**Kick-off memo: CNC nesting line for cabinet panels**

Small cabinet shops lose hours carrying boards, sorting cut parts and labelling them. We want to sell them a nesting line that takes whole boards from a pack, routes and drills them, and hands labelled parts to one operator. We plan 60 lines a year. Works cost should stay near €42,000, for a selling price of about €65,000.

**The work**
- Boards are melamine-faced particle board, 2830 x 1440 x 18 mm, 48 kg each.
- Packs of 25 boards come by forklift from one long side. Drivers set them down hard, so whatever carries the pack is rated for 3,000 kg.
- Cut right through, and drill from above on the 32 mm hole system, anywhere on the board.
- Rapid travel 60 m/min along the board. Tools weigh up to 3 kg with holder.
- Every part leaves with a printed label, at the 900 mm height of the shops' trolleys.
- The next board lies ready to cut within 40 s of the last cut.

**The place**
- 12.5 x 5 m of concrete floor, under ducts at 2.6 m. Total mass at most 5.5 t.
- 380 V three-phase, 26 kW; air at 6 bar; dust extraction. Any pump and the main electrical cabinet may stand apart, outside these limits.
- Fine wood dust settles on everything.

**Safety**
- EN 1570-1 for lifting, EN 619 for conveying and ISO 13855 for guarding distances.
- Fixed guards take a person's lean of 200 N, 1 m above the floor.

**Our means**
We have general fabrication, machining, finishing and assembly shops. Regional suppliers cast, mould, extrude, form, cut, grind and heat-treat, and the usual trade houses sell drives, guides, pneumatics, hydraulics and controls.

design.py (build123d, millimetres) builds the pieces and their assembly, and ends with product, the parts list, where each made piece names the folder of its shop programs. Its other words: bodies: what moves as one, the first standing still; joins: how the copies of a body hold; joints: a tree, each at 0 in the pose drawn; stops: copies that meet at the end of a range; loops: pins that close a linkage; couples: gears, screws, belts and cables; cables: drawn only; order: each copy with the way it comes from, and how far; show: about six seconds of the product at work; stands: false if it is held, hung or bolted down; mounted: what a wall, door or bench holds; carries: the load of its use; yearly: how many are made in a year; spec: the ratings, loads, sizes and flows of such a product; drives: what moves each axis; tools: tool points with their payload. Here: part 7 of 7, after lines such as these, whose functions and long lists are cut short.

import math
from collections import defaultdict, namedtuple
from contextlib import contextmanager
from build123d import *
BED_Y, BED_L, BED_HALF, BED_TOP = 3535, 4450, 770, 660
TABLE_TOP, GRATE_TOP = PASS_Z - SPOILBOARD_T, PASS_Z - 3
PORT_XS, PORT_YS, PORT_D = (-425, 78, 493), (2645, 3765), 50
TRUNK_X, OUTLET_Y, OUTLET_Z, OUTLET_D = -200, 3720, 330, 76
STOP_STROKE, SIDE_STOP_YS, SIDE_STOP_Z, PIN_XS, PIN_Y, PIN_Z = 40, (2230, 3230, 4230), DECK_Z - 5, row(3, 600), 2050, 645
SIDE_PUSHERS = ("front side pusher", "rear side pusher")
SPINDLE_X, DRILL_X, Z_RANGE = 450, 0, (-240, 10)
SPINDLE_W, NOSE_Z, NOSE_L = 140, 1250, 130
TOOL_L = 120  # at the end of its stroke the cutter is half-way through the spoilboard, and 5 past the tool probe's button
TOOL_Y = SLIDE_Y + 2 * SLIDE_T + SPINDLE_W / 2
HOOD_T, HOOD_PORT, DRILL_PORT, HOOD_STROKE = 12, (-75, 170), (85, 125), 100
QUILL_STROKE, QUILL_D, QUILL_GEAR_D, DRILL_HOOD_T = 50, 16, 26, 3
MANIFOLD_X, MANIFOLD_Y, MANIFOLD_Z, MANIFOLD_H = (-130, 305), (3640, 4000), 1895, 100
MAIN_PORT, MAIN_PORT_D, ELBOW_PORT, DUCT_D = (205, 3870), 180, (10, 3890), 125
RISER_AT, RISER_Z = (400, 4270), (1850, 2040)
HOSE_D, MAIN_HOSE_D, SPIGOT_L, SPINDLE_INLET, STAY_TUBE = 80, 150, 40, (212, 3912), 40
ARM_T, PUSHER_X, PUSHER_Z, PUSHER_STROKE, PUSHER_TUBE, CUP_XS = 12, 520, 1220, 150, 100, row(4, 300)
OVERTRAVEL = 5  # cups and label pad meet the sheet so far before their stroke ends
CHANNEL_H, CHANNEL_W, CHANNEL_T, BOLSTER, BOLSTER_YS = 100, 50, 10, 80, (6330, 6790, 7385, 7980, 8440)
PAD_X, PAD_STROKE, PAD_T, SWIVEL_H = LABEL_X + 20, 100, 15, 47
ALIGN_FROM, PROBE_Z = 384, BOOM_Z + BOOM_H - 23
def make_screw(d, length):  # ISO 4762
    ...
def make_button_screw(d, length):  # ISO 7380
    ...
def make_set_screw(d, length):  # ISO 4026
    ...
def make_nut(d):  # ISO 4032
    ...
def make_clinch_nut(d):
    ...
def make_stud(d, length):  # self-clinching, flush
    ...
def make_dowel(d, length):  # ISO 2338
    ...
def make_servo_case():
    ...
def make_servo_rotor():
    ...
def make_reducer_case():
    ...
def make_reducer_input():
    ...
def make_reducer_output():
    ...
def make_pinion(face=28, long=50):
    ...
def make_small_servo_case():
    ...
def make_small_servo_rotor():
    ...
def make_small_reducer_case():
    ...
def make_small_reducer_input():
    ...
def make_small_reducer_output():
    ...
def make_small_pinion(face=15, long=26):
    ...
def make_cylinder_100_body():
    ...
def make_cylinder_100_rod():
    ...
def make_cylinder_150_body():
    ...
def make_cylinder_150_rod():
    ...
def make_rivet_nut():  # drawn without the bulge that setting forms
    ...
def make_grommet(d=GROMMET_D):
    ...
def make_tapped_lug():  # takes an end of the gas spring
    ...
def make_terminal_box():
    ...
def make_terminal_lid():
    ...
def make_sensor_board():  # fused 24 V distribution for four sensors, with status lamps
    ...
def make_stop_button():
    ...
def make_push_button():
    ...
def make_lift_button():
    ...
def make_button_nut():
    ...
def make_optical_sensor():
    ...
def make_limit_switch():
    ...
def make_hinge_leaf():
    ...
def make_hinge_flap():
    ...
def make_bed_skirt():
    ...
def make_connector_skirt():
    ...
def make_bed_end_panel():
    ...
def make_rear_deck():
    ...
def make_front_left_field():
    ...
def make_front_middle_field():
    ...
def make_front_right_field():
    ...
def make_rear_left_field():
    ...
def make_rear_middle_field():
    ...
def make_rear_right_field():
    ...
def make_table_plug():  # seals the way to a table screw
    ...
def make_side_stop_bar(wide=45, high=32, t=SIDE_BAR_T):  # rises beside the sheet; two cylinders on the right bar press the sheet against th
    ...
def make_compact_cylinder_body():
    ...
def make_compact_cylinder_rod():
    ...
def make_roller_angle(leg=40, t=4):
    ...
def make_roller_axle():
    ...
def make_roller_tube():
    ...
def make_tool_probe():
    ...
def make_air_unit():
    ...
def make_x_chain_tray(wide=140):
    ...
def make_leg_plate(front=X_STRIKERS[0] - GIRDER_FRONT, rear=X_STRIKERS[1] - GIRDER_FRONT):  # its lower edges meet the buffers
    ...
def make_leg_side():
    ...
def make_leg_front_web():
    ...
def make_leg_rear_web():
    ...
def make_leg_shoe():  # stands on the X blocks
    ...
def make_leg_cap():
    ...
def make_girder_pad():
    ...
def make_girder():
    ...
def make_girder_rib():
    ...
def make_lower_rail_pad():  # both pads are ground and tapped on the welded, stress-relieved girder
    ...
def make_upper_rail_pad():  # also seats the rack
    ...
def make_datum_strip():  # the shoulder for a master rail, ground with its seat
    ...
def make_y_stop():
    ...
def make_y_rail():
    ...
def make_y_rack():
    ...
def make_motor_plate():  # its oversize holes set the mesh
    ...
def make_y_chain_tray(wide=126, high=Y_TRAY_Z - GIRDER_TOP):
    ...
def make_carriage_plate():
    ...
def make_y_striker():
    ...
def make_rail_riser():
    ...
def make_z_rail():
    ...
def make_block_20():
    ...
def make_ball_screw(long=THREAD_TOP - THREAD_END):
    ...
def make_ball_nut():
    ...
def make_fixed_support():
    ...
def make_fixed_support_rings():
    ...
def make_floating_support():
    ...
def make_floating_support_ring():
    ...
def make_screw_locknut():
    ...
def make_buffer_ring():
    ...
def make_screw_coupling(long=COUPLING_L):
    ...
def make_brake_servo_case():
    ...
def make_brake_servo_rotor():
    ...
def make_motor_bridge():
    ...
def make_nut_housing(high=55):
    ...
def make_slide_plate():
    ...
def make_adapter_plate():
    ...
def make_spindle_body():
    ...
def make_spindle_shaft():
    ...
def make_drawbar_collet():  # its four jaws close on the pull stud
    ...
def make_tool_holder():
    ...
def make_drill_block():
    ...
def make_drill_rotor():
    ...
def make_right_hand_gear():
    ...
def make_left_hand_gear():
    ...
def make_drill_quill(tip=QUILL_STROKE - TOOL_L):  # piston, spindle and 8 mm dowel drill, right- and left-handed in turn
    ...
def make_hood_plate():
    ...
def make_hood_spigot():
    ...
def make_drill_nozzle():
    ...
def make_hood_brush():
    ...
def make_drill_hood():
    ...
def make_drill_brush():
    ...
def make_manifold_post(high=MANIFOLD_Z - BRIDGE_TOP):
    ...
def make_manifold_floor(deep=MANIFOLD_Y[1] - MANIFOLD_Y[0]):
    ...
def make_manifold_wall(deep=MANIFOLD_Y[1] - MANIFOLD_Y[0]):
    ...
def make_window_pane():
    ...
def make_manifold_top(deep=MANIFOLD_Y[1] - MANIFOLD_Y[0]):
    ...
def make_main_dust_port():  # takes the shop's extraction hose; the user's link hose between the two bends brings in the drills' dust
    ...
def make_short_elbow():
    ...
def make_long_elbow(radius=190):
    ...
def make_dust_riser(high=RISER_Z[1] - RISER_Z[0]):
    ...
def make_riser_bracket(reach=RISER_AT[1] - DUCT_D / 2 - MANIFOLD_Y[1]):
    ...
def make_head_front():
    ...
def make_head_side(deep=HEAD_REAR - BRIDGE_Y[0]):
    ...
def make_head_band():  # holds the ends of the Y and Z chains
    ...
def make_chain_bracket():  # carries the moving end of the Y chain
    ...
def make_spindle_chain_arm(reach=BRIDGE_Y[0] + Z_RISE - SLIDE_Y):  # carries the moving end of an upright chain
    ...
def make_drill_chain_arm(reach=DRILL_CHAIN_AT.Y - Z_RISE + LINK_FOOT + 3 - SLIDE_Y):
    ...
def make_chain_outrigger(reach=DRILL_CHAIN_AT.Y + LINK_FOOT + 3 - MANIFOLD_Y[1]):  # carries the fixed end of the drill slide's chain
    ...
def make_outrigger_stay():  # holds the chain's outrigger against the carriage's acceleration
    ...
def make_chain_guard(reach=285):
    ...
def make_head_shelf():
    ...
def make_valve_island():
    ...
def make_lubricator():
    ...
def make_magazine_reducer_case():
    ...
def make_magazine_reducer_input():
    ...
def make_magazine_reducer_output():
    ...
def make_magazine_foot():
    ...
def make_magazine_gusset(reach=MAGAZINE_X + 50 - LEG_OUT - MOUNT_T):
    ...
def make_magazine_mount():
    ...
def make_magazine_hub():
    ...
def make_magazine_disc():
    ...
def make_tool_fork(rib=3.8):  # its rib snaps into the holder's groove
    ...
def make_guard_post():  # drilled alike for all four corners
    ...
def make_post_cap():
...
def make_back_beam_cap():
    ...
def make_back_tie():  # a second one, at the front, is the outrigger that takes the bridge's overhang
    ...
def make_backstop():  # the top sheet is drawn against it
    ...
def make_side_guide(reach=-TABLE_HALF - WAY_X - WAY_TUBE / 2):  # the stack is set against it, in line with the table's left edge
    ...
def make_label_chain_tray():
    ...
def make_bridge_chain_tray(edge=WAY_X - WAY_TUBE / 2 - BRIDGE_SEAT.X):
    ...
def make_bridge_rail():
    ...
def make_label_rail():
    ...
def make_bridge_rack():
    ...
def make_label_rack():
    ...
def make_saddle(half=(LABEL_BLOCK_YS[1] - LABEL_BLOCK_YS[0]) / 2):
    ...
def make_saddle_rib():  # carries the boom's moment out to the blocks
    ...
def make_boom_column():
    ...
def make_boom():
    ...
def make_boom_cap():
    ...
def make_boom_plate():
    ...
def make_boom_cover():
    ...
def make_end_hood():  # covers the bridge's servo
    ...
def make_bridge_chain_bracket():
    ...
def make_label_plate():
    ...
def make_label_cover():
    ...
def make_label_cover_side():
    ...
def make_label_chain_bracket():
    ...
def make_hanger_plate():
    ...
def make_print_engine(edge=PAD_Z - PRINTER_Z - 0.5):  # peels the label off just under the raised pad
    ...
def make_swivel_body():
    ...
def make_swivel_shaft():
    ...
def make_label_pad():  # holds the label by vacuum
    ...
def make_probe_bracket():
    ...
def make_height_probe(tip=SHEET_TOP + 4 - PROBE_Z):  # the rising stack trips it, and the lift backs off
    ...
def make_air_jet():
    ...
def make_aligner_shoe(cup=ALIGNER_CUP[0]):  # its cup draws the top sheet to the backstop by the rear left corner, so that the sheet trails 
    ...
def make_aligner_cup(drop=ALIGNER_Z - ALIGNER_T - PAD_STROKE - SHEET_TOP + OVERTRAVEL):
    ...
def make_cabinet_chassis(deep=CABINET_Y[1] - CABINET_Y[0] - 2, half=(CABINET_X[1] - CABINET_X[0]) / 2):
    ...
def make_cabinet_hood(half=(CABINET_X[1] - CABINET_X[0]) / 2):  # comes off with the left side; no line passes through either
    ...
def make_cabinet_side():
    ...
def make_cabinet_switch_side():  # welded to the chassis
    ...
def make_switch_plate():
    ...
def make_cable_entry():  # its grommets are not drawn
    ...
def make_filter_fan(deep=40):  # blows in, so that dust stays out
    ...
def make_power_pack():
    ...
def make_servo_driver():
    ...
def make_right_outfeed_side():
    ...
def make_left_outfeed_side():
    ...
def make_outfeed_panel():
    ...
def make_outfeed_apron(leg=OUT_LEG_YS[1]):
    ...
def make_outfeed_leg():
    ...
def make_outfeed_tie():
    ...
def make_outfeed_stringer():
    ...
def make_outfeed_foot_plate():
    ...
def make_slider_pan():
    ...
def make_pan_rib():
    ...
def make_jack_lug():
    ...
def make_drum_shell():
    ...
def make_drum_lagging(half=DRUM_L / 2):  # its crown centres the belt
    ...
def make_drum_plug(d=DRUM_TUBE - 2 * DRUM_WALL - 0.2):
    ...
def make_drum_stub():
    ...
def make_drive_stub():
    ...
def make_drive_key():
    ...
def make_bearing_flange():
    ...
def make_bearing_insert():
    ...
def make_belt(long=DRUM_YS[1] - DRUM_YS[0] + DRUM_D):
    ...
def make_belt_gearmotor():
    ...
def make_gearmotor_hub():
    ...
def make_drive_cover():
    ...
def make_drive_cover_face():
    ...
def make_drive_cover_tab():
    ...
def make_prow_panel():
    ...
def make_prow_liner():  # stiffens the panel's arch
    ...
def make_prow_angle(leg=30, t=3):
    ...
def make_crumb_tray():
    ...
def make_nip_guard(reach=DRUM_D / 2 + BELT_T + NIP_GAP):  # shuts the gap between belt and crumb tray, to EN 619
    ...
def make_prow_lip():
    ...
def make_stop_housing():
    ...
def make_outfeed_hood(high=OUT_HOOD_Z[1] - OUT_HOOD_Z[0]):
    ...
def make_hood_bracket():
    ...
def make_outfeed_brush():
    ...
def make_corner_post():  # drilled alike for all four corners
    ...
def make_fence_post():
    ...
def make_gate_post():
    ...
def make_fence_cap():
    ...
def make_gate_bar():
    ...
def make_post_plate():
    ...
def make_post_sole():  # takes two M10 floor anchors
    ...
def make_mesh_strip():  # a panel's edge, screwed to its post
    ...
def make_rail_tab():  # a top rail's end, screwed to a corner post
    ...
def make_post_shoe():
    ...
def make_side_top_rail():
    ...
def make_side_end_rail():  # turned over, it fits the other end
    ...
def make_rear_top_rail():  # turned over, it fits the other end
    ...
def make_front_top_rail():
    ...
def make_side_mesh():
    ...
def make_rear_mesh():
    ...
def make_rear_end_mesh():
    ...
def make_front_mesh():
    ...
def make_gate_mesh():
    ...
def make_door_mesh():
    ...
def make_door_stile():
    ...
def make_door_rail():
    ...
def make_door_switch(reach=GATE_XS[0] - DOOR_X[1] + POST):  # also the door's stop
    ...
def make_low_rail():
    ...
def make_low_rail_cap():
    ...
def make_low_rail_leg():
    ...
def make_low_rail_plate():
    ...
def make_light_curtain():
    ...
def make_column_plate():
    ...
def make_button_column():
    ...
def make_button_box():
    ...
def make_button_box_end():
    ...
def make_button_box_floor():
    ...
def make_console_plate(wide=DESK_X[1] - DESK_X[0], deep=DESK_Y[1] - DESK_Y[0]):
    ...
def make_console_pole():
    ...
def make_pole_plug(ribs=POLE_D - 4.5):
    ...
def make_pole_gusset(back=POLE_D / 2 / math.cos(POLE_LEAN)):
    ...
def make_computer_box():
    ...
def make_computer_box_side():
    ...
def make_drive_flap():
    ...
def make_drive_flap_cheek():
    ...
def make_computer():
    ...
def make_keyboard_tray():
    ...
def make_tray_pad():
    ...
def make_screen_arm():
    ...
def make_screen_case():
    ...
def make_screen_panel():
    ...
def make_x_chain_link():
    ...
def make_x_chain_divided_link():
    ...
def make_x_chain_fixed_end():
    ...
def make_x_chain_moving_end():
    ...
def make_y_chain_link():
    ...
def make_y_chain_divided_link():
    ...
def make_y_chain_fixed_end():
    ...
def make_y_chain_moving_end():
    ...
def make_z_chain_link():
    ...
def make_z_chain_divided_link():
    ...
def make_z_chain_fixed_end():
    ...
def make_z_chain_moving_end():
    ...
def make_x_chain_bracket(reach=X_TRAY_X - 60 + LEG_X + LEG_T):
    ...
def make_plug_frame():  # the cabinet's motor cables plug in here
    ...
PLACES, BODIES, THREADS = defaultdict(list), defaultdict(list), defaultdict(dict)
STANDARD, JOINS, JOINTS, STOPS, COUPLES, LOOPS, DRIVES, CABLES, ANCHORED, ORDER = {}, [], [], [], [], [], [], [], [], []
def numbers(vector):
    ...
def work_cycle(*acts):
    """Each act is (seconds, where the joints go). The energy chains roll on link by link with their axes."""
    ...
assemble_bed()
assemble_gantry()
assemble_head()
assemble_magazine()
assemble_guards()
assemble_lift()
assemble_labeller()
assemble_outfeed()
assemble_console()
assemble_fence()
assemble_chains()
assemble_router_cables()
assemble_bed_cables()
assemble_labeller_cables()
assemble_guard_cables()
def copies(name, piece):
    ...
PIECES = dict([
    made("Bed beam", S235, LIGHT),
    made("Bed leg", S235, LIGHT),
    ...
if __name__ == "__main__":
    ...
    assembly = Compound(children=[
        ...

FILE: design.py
        *copies("Rear deck", make_rear_deck()),  # Rear deck
        *copies("Front left field", make_front_left_field()),  # Front left field
        *copies("Rear left field", make_rear_left_field()),  # Rear left field
        *copies("Front middle field", make_front_middle_field()),  # Front middle field
        *copies("Rear middle field", make_rear_middle_field()),  # Rear middle field
        *copies("Front right field", make_front_right_field()),  # Front right field
        *copies("Rear right field", make_rear_right_field()),  # Rear right field
        *copies("Table plug", make_table_plug()),  # Table plug
        *copies("Roller angle", make_roller_angle()),  # Roller angle
        *copies("Roller axle", make_roller_axle()),  # Roller axle
        *copies("Roller tube", make_roller_tube()),  # Roller tube
        *copies("Tool probe", make_tool_probe()),  # Tool probe
        *copies("Bed skirt", make_bed_skirt()),  # Bed skirt
        *copies("Connector skirt", make_connector_skirt()),  # Connector skirt
        *copies("Bed end panel", make_bed_end_panel()),  # Bed end panel
        *copies("Terminal box", make_terminal_box()),  # Terminal box
        *copies("Sensor board", make_sensor_board()),  # Sensor board

        *copies("Terminal lid", make_terminal_lid()),  # Terminal lid
        *copies("Air unit", make_air_unit()),  # Air unit
        *copies("Leg plate", make_leg_plate()),  # Leg plate
        *copies("Leg shoe", make_leg_shoe()),  # Leg shoe
        *copies("Leg front web", make_leg_front_web()),  # Leg front web
        *copies("Leg rear web", make_leg_rear_web()),  # Leg rear web
        *copies("Leg side", make_leg_side()),  # Leg side
        *copies("Leg cap", make_leg_cap()),  # Leg cap
        *copies("Motor plate", make_motor_plate()),  # Motor plate
        *copies("Reducer case", make_reducer_case()),  # Reducer case
        *copies("Reducer output", make_reducer_output()),  # Reducer output
        *copies("Reducer input", make_reducer_input()),  # Reducer input
        *copies("Servo case", make_servo_case()),  # Servo case
        *copies("Servo rotor", make_servo_rotor()),  # Servo rotor
        *copies("Pinion", make_pinion()),  # Pinion
        *copies("Girder", make_girder()),  # Girder
        *copies("Girder rib", make_girder_rib()),  # Girder rib
        *copies("Girder pad", make_girder_pad()),  # Girder pad
        *copies("Lower rail pad", make_lower_rail_pad()),  # Lower rail pad
        *copies("Upper rail pad", make_upper_rail_pad()),  # Upper rail pad
        *copies("Datum strip", make_datum_strip()),  # Datum strip
        *copies("Y stop", make_y_stop()),  # Y stop
        *copies("Y rail", make_y_rail()),  # Y rail
        *copies("Y rack", make_y_rack()),  # Y rack
        *copies("Y chain tray", make_y_chain_tray()),  # Y chain tray
        *copies("Lubricator", make_lubricator()),  # Lubricator
        *copies("Carriage plate", make_carriage_plate()),  # Carriage plate
        *copies("Y striker", make_y_striker()),  # Y striker
        *copies("Rail riser", make_rail_riser()),  # Rail riser
        *copies("Z rail", make_z_rail()),  # Z rail
        *copies("Block 20", make_block_20()),  # Block 20
        *copies("Ball screw", make_ball_screw()),  # Ball screw
        *copies("Ball nut", make_ball_nut()),  # Ball nut
        *copies("Nut housing", make_nut_housing()),  # Nut housing
        *copies("Buffer ring", make_buffer_ring()),  # Buffer ring
        *copies("Fixed support", make_fixed_support()),  # Fixed support
        *copies("Fixed support rings", make_fixed_support_rings()),  # Fixed support rings
        *copies("Floating support", make_floating_support()),  # Floating support
        *copies("Floating support ring", make_floating_support_ring()),  # Floating support ring
        *copies("Screw locknut", make_screw_locknut()),  # Screw locknut
        *copies("Screw coupling", make_screw_coupling()),  # Screw coupling
        *copies("Motor bridge", make_motor_bridge()),  # Motor bridge
        *copies("Manifold post", make_manifold_post()),  # Manifold post
        *copies("Brake servo case", make_brake_servo_case()),  # Brake servo case
        *copies("Brake servo rotor", make_brake_servo_rotor()),  # Brake servo rotor
        *copies("Slide plate", make_slide_plate()),  # Slide plate
        *copies("Spindle body", make_spindle_body()),  # Spindle body
        *copies("Spindle shaft", make_spindle_shaft()),  # Spindle shaft
        *copies("Drawbar collet", make_drawbar_collet()),  # Drawbar collet
        *copies("Adapter plate", make_adapter_plate()),  # Adapter plate
        *copies("Cylinder 100 body", make_cylinder_100_body()),  # Cylinder 100 body
        *copies("Cylinder 100 rod", make_cylinder_100_rod()),  # Cylinder 100 rod
        *copies("Hood plate", make_hood_plate()),  # Hood plate
        *copies("Hood spigot", make_hood_spigot()),  # Hood spigot
        *copies("Hood brush", make_hood_brush()),  # Hood brush
        *copies("Drill hood", make_drill_hood()),  # Drill hood
        *copies("Drill brush", make_drill_brush()),  # Drill brush
        *copies("Tool holder", make_tool_holder()),  # Tool holder
        *copies("Drill block", make_drill_block()),  # Drill block
        *copies("Drill rotor", make_drill_rotor()),  # Drill rotor
        *copies("Right-hand gear", make_right_hand_gear()),  # Right-hand gear
        *copies("Left-hand gear", make_left_hand_gear()),  # Left-hand gear
        *copies("Drill quill", make_drill_quill()),  # Drill quill
        *copies("Drill nozzle", make_drill_nozzle()),  # Drill nozzle
        *copies("Spindle chain arm", make_spindle_chain_arm()),  # Spindle chain arm
        *copies("Drill chain arm", make_drill_chain_arm()),  # Drill chain arm
        *copies("Head shelf", make_head_shelf()),  # Head shelf
        *copies("Valve island", make_valve_island()),  # Valve island
        *copies("Head front", make_head_front()),  # Head front
        *copies("Head side", make_head_side()),  # Head side
        *copies("Head band", make_head_band()),  # Head band
        *copies("Manifold floor", make_manifold_floor()),  # Manifold floor
        *copies("Manifold wall", make_manifold_wall()),  # Manifold wall
        *copies("Manifold top", make_manifold_top()),  # Manifold top
        *copies("Main dust port", make_main_dust_port()),  # Main dust port
        *copies("Short elbow", make_short_elbow()),  # Short elbow
        *copies("Window pane", make_window_pane()),  # Window pane
        *copies("Riser bracket", make_riser_bracket()),  # Riser bracket
        *copies("Dust riser", make_dust_riser()),  # Dust riser
        *copies("Long elbow", make_long_elbow()),  # Long elbow
        *copies("Chain outrigger", make_chain_outrigger()),  # Chain outrigger
        *copies("Outrigger stay", make_outrigger_stay()),  # Outrigger stay
        *copies("Chain bracket", make_chain_bracket()),  # Chain bracket
        *copies("Magazine foot", make_magazine_foot()),  # Magazine foot
        *copies("Magazine gusset", make_magazine_gusset()),  # Magazine gusset
        *copies("Magazine mount", make_magazine_mount()),  # Magazine mount
        *copies("Magazine reducer case", make_magazine_reducer_case()),  # Magazine reducer case
        *copies("Magazine reducer output", make_magazine_reducer_output()),  # Magazine reducer output
        *copies("Magazine reducer input", make_magazine_reducer_input()),  # Magazine reducer input
        *copies("Small servo case", make_small_servo_case()),  # Small servo case
        *copies("Small servo rotor", make_small_servo_rotor()),  # Small servo rotor
        *copies("Magazine hub", make_magazine_hub()),  # Magazine hub
        *copies("Magazine disc", make_magazine_disc()),  # Magazine disc
        *copies("Tool fork", make_tool_fork()),  # Tool fork
        *copies("Guard post", make_guard_post()),  # Guard post
        *copies("Guard sill", make_guard_sill()),  # Guard sill
        *copies("Guard rail", make_guard_rail()),  # Guard rail
        *copies("Guard panel", make_guard_panel()),  # Guard panel
        *copies("Post cap", make_post_cap()),  # Post cap
        *copies("Sill sleeve", make_sill_sleeve()),  # Sill sleeve
        *copies("Guard arm", make_guard_arm()),  # Guard arm
        *copies("Cylinder plate", make_cylinder_plate()),  # Cylinder plate
        *copies("Cylinder 150 body", make_cylinder_150_body()),  # Cylinder 150 body
        *copies("Cylinder 150 rod", make_cylinder_150_rod()),  # Cylinder 150 rod
        *copies("Pusher duct", make_pusher_duct()),  # Pusher duct
        *copies("Pusher arm", make_pusher_arm()),  # Pusher arm
        *copies("Pusher spigot", make_pusher_spigot()),  # Pusher spigot
        *copies("Duct plug", make_duct_plug()),  # Duct plug
        *copies("Pusher blade", make_pusher_blade()),  # Pusher blade
        *copies("Rivet nut", make_rivet_nut()),  # Rivet nut
        *copies("Loader bar", make_loader_bar()),  # Loader bar
        *copies("Suction cup", make_suction_cup()),  # Suction cup
        *copies("Enclosure shell", make_enclosure_shell()),  # Enclosure shell
        *copies("Enclosure rim", make_enclosure_rim()),  # Enclosure rim
        *copies("Hatch stop", make_hatch_stop()),  # Hatch stop
        *copies("Enclosure skirt", make_enclosure_skirt()),  # Enclosure skirt
        *copies("Status lamp", make_status_lamp()),  # Status lamp
        *copies("Button collar", make_button_collar()),  # Button collar
        *copies("Stop button", make_stop_button()),  # Stop button
        *copies("Button nut", make_button_nut()),  # Button nut
        *copies("Door switch", make_door_switch()),  # Door switch
        *copies("Tapped lug", make_tapped_lug()),  # Tapped lug
        *copies("Hatch", make_hatch()),  # Hatch
        *copies("Hatch pane", make_hatch_pane()),  # Hatch pane
        *copies("Hinge leaf", make_hinge_leaf()),  # Hinge leaf
        *copies("Hinge flap", make_hinge_flap()),  # Hinge flap
        *copies("Stay tube", make_stay_tube()),  # Stay tube
        *copies("Stay rod", make_stay_rod()),  # Stay rod
        *copies("Stay screw", make_stay_screw()),  # Stay screw
        *copies("Side stop bar", make_side_stop_bar()),  # Side stop bar
        *copies("Compact cylinder body", make_compact_cylinder_body()),  # Compact cylinder body
        *copies("Compact cylinder rod", make_compact_cylinder_rod()),  # Compact cylinder rod
        *copies("Base channel", make_base_channel()),  # Base channel
        *copies("Base end", make_base_end()),  # Base end
        *copies("Channel cap", make_channel_cap()),  # Channel cap
        *copies("Lift floor", make_lift_floor()),  # Lift floor
        *copies("Base lug", make_base_lug()),  # Base lug
        *copies("Pivot lug", make_pivot_lug()),  # Pivot lug
        *copies("Lifting eye", make_lifting_eye()),  # Lifting eye
        *copies("Eye packer", make_eye_packer()),  # Eye packer
        *copies("Short post", make_short_post()),  # Short post
        *copies("Service prop", make_service_prop()),  # Service prop
        *copies("Lift foot bar", make_lift_foot_bar()),  # Lift foot bar
        *copies("Optical sensor", make_optical_sensor()),  # Optical sensor
        *copies("Limit switch", make_limit_switch()),  # Limit switch
        *copies("Inner arm", make_inner_arm()),  # Inner arm
        *copies("Torque tube", make_torque_tube()),  # Torque tube
        *copies("Ram lug", make_ram_lug()),  # Ram lug
        *copies("Pivot bush", make_pivot_bush()),  # Pivot bush
        *copies("Outer arm", make_outer_arm()),  # Outer arm
        *copies("Arm tie", make_arm_tie()),  # Arm tie
        *copies("Thrust washer", make_thrust_washer()),  # Thrust washer
        *copies("Centre pin", make_centre_pin()),  # Centre pin
        *copies("Pivot pin", make_pivot_pin()),  # Pivot pin
        *copies("Lift barrel", make_lift_barrel()),  # Lift barrel
        *copies("Lift ram", make_lift_ram()),  # Lift ram
        *copies("Platform channel", make_platform_channel()),  # Platform channel
        *copies("Platform end", make_platform_end()),  # Platform end
        *copies("Bolster", make_bolster()),  # Bolster
        *copies("Bolster cap", make_bolster_cap()),  # Bolster cap
        *copies("Safety edge", make_safety_edge()),  # Safety edge
        *copies("End safety edge", make_end_safety_edge()),  # End safety edge
        *copies("Trip frame", make_trip_frame()),  # Trip frame
        *copies("Track roller", make_track_roller()),  # Track roller
        *copies("Outer stud", make_outer_stud()),  # Outer stud
        *copies("Inner stud", make_inner_stud()),  # Inner stud
        *copies("Way beam", make_way_beam()),  # Way beam
        *copies("Way plate", make_way_plate()),  # Way plate
        *copies("Back beam", make_back_beam()),  # Back beam
        *copies("Back beam cap", make_back_beam_cap()),  # Back beam cap
        *copies("Way post", make_way_post()),  # Way post
        *copies("Back tie", make_back_tie()),  # Back tie
        *copies("Post gusset", make_post_gusset()),  # Post gusset
        *copies("Side guide", make_side_guide()),  # Side guide
        *copies("Label chain tray", make_label_chain_tray()),  # Label chain tray
        *copies("Bridge chain tray", make_bridge_chain_tray()),  # Bridge chain tray
        *copies("Backstop", make_backstop()),  # Backstop
        *copies("Bridge rail", make_bridge_rail()),  # Bridge rail
        *copies("Bridge rack", make_bridge_rack()),  # Bridge rack
        *copies("Saddle", make_saddle()),  # Saddle
        *copies("Boom column", make_boom_column()),  # Boom column
        *copies("Saddle rib", make_saddle_rib()),  # Saddle rib
        *copies("Boom", make_boom()),  # Boom
        *copies("Boom cap", make_boom_cap()),  # Boom cap
        *copies("Boom plate", make_boom_plate()),  # Boom plate
        *copies("Small reducer case", make_small_reducer_case()),  # Small reducer case
        *copies("Small reducer output", make_small_reducer_output()),  # Small reducer output
        *copies("Small reducer input", make_small_reducer_input()),  # Small reducer input
        *copies("Small pinion", make_small_pinion()),  # Small pinion
        *copies("Bridge chain bracket", make_bridge_chain_bracket()),  # Bridge chain bracket
        *copies("Label rail", make_label_rail()),  # Label rail
        *copies("Label rack", make_label_rack()),  # Label rack
        *copies("Boom cover", make_boom_cover()),  # Boom cover
        *copies("End hood", make_end_hood()),  # End hood
        *copies("Probe bracket", make_probe_bracket()),  # Probe bracket
        *copies("Height probe", make_height_probe()),  # Height probe
        *copies("Air jet", make_air_jet()),  # Air jet
        *copies("Aligner shoe", make_aligner_shoe()),  # Aligner shoe
        *copies("Aligner cup", make_aligner_cup()),  # Aligner cup
        *copies("Label plate", make_label_plate()),  # Label plate
        *copies("Hanger plate", make_hanger_plate()),  # Hanger plate
        *copies("Print engine", make_print_engine()),  # Print engine
        *copies("Swivel body", make_swivel_body()),  # Swivel body
        *copies("Swivel shaft", make_swivel_shaft()),  # Swivel shaft
        *copies("Label pad", make_label_pad()),  # Label pad
        *copies("Label cover", make_label_cover()),  # Label cover
        *copies("Label cover side", make_label_cover_side()),  # Label cover side
        *copies("Label chain bracket", make_label_chain_bracket()),  # Label chain bracket
        *copies("Cabinet chassis", make_cabinet_chassis()),  # Cabinet chassis
        *copies("Power pack", make_power_pack()),  # Power pack
        *copies("Servo driver", make_servo_driver()),  # Servo driver
        *copies("Cabinet hood", make_cabinet_hood()),  # Cabinet hood
        *copies("Cabinet side", make_cabinet_side()),  # Cabinet side
        *copies("Cabinet switch side", make_cabinet_switch_side()),  # Cabinet switch side
        *copies("Switch plate", make_switch_plate()),  # Switch plate
        *copies("Cable entry", make_cable_entry()),  # Cable entry
        *copies("Filter fan", make_filter_fan()),  # Filter fan
        *copies("Push button", make_push_button()),  # Push button
        *copies("Panel sheet", make_panel_sheet()),  # Panel sheet
        *copies("Outfeed leg", make_outfeed_leg()),  # Outfeed leg
        *copies("Outfeed stringer", make_outfeed_stringer()),  # Outfeed stringer
        *copies("Outfeed tie", make_outfeed_tie()),  # Outfeed tie
        *copies("Outfeed foot plate", make_outfeed_foot_plate()),  # Outfeed foot plate
        *copies("Slider pan", make_slider_pan()),  # Slider pan
        *copies("Pan rib", make_pan_rib()),  # Pan rib
        *copies("Jack lug", make_jack_lug()),  # Jack lug
        *copies("Drum shell", make_drum_shell()),  # Drum shell
        *copies("Drum lagging", make_drum_lagging()),  # Drum lagging
        *copies("Drum plug", make_drum_plug()),  # Drum plug
        *copies("Drive stub", make_drive_stub()),  # Drive stub
        *copies("Drum stub", make_drum_stub()),  # Drum stub
        *copies("Bearing flange", make_bearing_flange()),  # Bearing flange
        *copies("Bearing insert", make_bearing_insert()),  # Bearing insert
        *copies("Belt", make_belt()),  # Belt
        *copies("Outfeed panel", make_outfeed_panel()),  # Outfeed panel
        *copies("Right outfeed side", make_right_outfeed_side()),  # Right outfeed side
        *copies("Outfeed apron", make_outfeed_apron()),  # Outfeed apron
        *copies("Left outfeed side", make_left_outfeed_side()),  # Left outfeed side
        *copies("Drive key", make_drive_key()),  # Drive key
        *copies("Belt gearmotor", make_belt_gearmotor()),  # Belt gearmotor
        *copies("Gearmotor hub", make_gearmotor_hub()),  # Gearmotor hub
        *copies("Drive cover", make_drive_cover()),  # Drive cover
        *copies("Drive cover tab", make_drive_cover_tab()),  # Drive cover tab
        *copies("Drive cover face", make_drive_cover_face()),  # Drive cover face
        *copies("Prow panel", make_prow_panel()),  # Prow panel
        *copies("Prow liner", make_prow_liner()),  # Prow liner
        *copies("Prow angle", make_prow_angle()),  # Prow angle
        *copies("Prow lip", make_prow_lip()),  # Prow lip
        *copies("Crumb tray", make_crumb_tray()),  # Crumb tray
        *copies("Nip guard", make_nip_guard()),  # Nip guard
        *copies("Stop housing", make_stop_housing()),  # Stop housing
        *copies("Grommet", make_grommet()),  # Grommet
        *copies("Outfeed hood", make_outfeed_hood()),  # Outfeed hood
        *copies("Hood bracket", make_hood_bracket()),  # Hood bracket
        *copies("Outfeed brush", make_outfeed_brush()),  # Outfeed brush
        *copies("Console plate", make_console_plate()),  # Console plate
        *copies("Console pole", make_console_pole()),  # Console pole
        *copies("Pole gusset", make_pole_gusset()),  # Pole gusset
        *copies("Tray pad", make_tray_pad()),  # Tray pad
        *copies("Screen arm", make_screen_arm()),  # Screen arm
        *copies("Computer box", make_computer_box()),  # Computer box
        *copies("Computer box side", make_computer_box_side()),  # Computer box side
        *copies("Pole plug", make_pole_plug()),  # Pole plug
        *copies("Computer", make_computer()),  # Computer
        *copies("Drive flap", make_drive_flap()),  # Drive flap
        *copies("Drive flap cheek", make_drive_flap_cheek()),  # Drive flap cheek
        *copies("Keyboard tray", make_keyboard_tray()),  # Keyboard tray
        *copies("Screen case", make_screen_case()),  # Screen case
        *copies("Screen panel", make_screen_panel()),  # Screen panel
        *copies("Corner post", make_corner_post()),  # Corner post
        *copies("Fence cap", make_fence_cap()),  # Fence cap
        *copies("Fence post", make_fence_post()),  # Fence post
        *copies("Side mesh", make_side_mesh()),  # Side mesh
        *copies("Side end rail", make_side_end_rail()),  # Side end rail
        *copies("Side top rail", make_side_top_rail()),  # Side top rail
        *copies("Post plate", make_post_plate()),  # Post plate
        *copies("Post sole", make_post_sole()),  # Post sole
        *copies("Mesh strip", make_mesh_strip()),  # Mesh strip
        *copies("Rail tab", make_rail_tab()),  # Rail tab
        *copies("Post shoe", make_post_shoe()),  # Post shoe
        *copies("Rear end mesh", make_rear_end_mesh()),  # Rear end mesh
        *copies("Rear mesh", make_rear_mesh()),  # Rear mesh
        *copies("Rear top rail", make_rear_top_rail()),  # Rear top rail
        *copies("Gate post", make_gate_post()),  # Gate post
        *copies("Gate bar", make_gate_bar()),  # Gate bar
        *copies("Front top rail", make_front_top_rail()),  # Front top rail
        *copies("Gate mesh", make_gate_mesh()),  # Gate mesh
        *copies("Front mesh", make_front_mesh()),  # Front mesh
        *copies("Door stile", make_door_stile()),  # Door stile
        *copies("Door rail", make_door_rail()),  # Door rail
        *copies("Door mesh", make_door_mesh()),  # Door mesh
        *copies("Low rail plate", make_low_rail_plate()),  # Low rail plate
        *copies("Low rail leg", make_low_rail_leg()),  # Low rail leg
        *copies("Low rail", make_low_rail()),  # Low rail
        *copies("Low rail cap", make_low_rail_cap()),  # Low rail cap
        *copies("Light curtain", make_light_curtain()),  # Light curtain
        *copies("Column plate", make_column_plate()),  # Column plate
        *copies("Button column", make_button_column()),  # Button column
        *copies("Button box floor", make_button_box_floor()),  # Button box floor
        *copies("Button box", make_button_box()),  # Button box
        *copies("Button box end", make_button_box_end()),  # Button box end
        *copies("Lift button", make_lift_button()),  # Lift button
        *copies("X chain bracket", make_x_chain_bracket()),  # X chain bracket
        *copies("X chain tray", make_x_chain_tray()),  # X chain tray
        *copies("Plug frame", make_plug_frame()),  # Plug frame
        *copies("X chain fixed end", make_x_chain_fixed_end()),  # X chain fixed end
        *copies("X chain divided link", make_x_chain_divided_link()),  # X chain divided link
        *copies("X chain link", make_x_chain_link()),  # X chain link
        *copies("X chain moving end", make_x_chain_moving_end()),  # X chain moving end
        *copies("Y chain fixed end", make_y_chain_fixed_end()),  # Y chain fixed end
        *copies("Y chain divided link", make_y_chain_divided_link()),  # Y chain divided link
        *copies("Y chain link", make_y_chain_link()),  # Y chain link
        *copies("Y chain moving end", make_y_chain_moving_end()),  # Y chain moving end
        *copies("Z chain fixed end", make_z_chain_fixed_end()),  # Z chain fixed end
        *copies("Z chain divided link", make_z_chain_divided_link()),  # Z chain divided link
        *copies("Z chain link", make_z_chain_link()),  # Z chain link
        *copies("Z chain moving end", make_z_chain_moving_end()),  # Z chain moving end
        *copies("Chain guard", make_chain_guard()),  # Chain guard
        *copies("Button screw M4x10", make_button_screw(4, 10)),  # Button screw M4x10
        *copies("Button screw M4x16", make_button_screw(4, 16)),  # Button screw M4x16
        *copies("Button screw M5x10", make_button_screw(5, 10)),  # Button screw M5x10
        *copies("Button screw M5x16", make_button_screw(5, 16)),  # Button screw M5x16
        *copies("Button screw M6x12", make_button_screw(6, 12)),  # Button screw M6x12
        *copies("Button screw M8x16", make_button_screw(8, 16)),  # Button screw M8x16
        *copies("Button screw M8x70", make_button_screw(8, 70)),  # Button screw M8x70
        *copies("Button screw M10x30", make_button_screw(10, 30)),  # Button screw M10x30
        *copies("Clinch nut M4", make_clinch_nut(4)),  # Clinch nut M4
        *copies("Clinch nut M5", make_clinch_nut(5)),  # Clinch nut M5
        *copies("Clinch nut M6", make_clinch_nut(6)),  # Clinch nut M6
        *copies("Dowel 10x30", make_dowel(10, 30)),  # Dowel 10x30
        *copies("Nut M5", make_nut(5)),  # Nut M5
        *copies("Nut M10", make_nut(10)),  # Nut M10
        *copies("Nut M12", make_nut(12)),  # Nut M12
        *copies("Nut M20", make_nut(20)),  # Nut M20
        *copies("Screw M3x8", make_screw(3, 8)),  # Screw M3x8
        *copies("Screw M3x25", make_screw(3, 25)),  # Screw M3x25
        *copies("Screw M4x12", make_screw(4, 12)),  # Screw M4x12
        *copies("Screw M4x20", make_screw(4, 20)),  # Screw M4x20
        *copies("Screw M5x12", make_screw(5, 12)),  # Screw M5x12
        *copies("Screw M5x16", make_screw(5, 16)),  # Screw M5x16
        *copies("Screw M5x45", make_screw(5, 45)),  # Screw M5x45
        *copies("Screw M5x55", make_screw(5, 55)),  # Screw M5x55
        *copies("Screw M6x16", make_screw(6, 16)),  # Screw M6x16
        *copies("Screw M6x20", make_screw(6, 20)),  # Screw M6x20
        *copies("Screw M6x25", make_screw(6, 25)),  # Screw M6x25
        *copies("Screw M8x25", make_screw(8, 25)),  # Screw M8x25
        *copies("Screw M8x65", make_screw(8, 65)),  # Screw M8x65
        *copies("Screw M12x35", make_screw(12, 35)),  # Screw M12x35
        *copies("Set screw M4x6", make_set_screw(4, 6)),  # Set screw M4x6
        *copies("Set screw M6x10", make_set_screw(6, 10)),  # Set screw M6x10
        *copies("Stud M5x14", make_stud(5, 14)),  # Stud M5x14
    ])


product = {
    "name": "CNC nesting router line",
    "yearly": 60,
    "pieces": PIECES,
    "bodies": {"frame": [], **BODIES},
    "joins": JOINS,
    "joints": JOINTS,
    "stops": STOPS,
    "couples": COUPLES,
    "loops": LOOPS,
    "drives": DRIVES,
    "tools": [{"on": "Spindle shaft-1", "at": [SPINDLE_X, TOOL_Y, NOSE_Z - TOOL_L], "payload_kg": 3},
              {"on": "Label pad-1", "at": numbers(PLACES["Label pad"][0].position - (0, 0, PAD_T)), "payload_kg": 0.01}],
    # The main cabinet and the vacuum pump stand apart; their cables end at the plug frame, the bed's terminal box and the floor duct.
    # Every branch has its breaker in that cabinet, and every mains cable an earth core; each frame has an earth wire of its own.
    # 380 V three-phase, 50 A, from the main switch:
    #   11 kW inverter, 25 A -> 4 x 4 mm2 through the X, Y and spindle chains -> spindle, 21 A
    #   contactor, 9 A -> 4 x 1.5 mm2 through the X, Y and drill chains -> drill block, 4 A
    #   0.75 kW inverter -> 4 x 1 mm2 under the bed -> belt motor, 2 A;  contactor, 9 A -> floor duct -> power pack, 5 A
    # 220 V, 32 A, from the cabinet's transformer:
    #   five 850 W drivers, 7 A and 17 A peak -> hybrid cables 4 x 1.5 mm2 with encoder and brake pairs -> two X, one Y and two Z servos
    #   three 400 W drivers, 2.8 A and 8.4 A peak -> hybrid cables 4 x 0.75 mm2 -> magazine, label bridge and label carriage;  computer, screen and label printer (not drawn), 2 A
    # 24 V, 20 A, from the cabinet's supply: a brake relay for each Z servo, 1 A; the print engine, 4 A; a multi-core trunk to each terminal box:
    #   bed: belt sensor, outfeed stop buttons, tool probe, X limit switches, zone valves and air unit
    #   gantry: stop button, hatch switch, Y limit switches, valve island, status lamp and lubricator
    #   head: valve island, the drills' ten valves and the spindle's clamp sensors;  labeller: height probes, valve island, fan, the lift's sensor and contact edges
    #   Sensors go by the box's fused board, all other cores straight to their sockets; the wiring inside a box is not drawn
    # Stop buttons, door and hatch switches, safety edges and light curtains lie on a safety relay, which drops the contactors at once, has the drivers and the inverters brake, and then cuts off each by delayed contacts of its own.
    # Air at 6 bar goes from the air unit's valves to the bed's stops and pushers, through the chains to the valve islands of gantry and head, and by the floor duct to the labeller's.
    # Every cylinder has a line to each end; on bed and gantry the two are a twin tube. The two tubes to the label bridge are bundles, each core on a valve of its own; clips and oil lines are not drawn
    "cables": CABLES,
    "order": ORDER,
    "stands": False,
    "mounted": ANCHORED,  # feet, soles and plates are anchored to the floor; the anchors are not drawn
    "carries": [{"on": [f"Bolster-{k + 1}" for k in range(len(BOLSTER_YS))], "newtons": 30000}],
    "spec": {
        "size": [4330, 10990, 2315], "grams": 4500000, "volts": 380, "watts": 26000,
        # The table's vacuum and the head's dust extraction. Compressed air and oil run in tubes and bought units, whose bores are not drawn
        "flows": [{"of": "air", "bar": -0.8, "in": [PORT_XS[2], PORT_YS[0], TABLE_TOP - 5], "out": [-BED_HALF - 40, OUTLET_Y, OUTLET_Z], "bore": 45},
                  {"of": "air", "bar": -0.03, "in": [*RISER_AT, RISER_Z[0] + 40], "out": [RISER_AT[0], RISER_AT[1] - 260, RISER_Z[1] + 190], "bore": 70},
                  {"of": "air", "bar": -0.03, "in": [*SPINDLE_INLET, MANIFOLD_Z - 10], "out": [*MAIN_PORT, MANIFOLD_Z + MANIFOLD_H + 10], "bore": 140}],
    },

    "show": work_cycle(
        (0.3, {"front stops": STOP_STROKE, "left stops": STOP_STROKE, "right stops": STOP_STROKE, "rear finger": STOP_STROKE}),
        (0.6, {"gantry": -500, "carriage": -360, **dict.fromkeys(SIDE_PUSHERS, 14), "rear pusher": 140, "label bridge": -384, "label carriage": 384,
               "drill motor": 360, "drill 2 feed": QUILL_STROKE, "drill 4 feed": QUILL_STROKE}),
        (0.4, {"drill slide": -224, "drill motor": 720, **dict.fromkeys(SIDE_PUSHERS, 0), "rear pusher": 0, "label press": PAD_STROKE - OVERTRAVEL}),
        (0.4, {"drill slide": 0, "drill motor": 1080, "drill 2 feed": 0, "drill 4 feed": 0, "front stops": 0, "left stops": 0, "right stops": 0, "rear finger": 0,
               "spindle slide": -230, "brush hood": HOOD_STROKE, "spindle": 720, "label press": 0}),
        (0.7, {"gantry": -1250, "spindle": 1800, "label bridge": -960, "label carriage": -192, "label turn": 90, "belt": 252}),
        (0.7, {"carriage": -1080, "spindle": 2880, "label press": PAD_STROKE - OVERTRAVEL, "belt": 504}),
        (0.7, {"gantry": -500, "spindle": 3960, "label press": 0, "belt": 756}),
        (0.4, {"spindle slide": 0, "brush hood": 0, "spindle": 4320, "magazine": 180, "belt": 900}),
        (1.0, {"gantry": 1250, "label bridge": ALIGN_FROM, "label turn": 0, "belt": 1260}),
        (0.3, {"aligner": PAD_STROKE - OVERTRAVEL, "pusher": PUSHER_STROKE, "loader": PUSHER_STROKE, "magazine": 360}),
        (1.7, {"gantry": -2250, "aligner": 0, "lift": -150, "belt": 1872}),
        (0.1, {"gantry": -2330, "belt": 1908}),
    ),
}
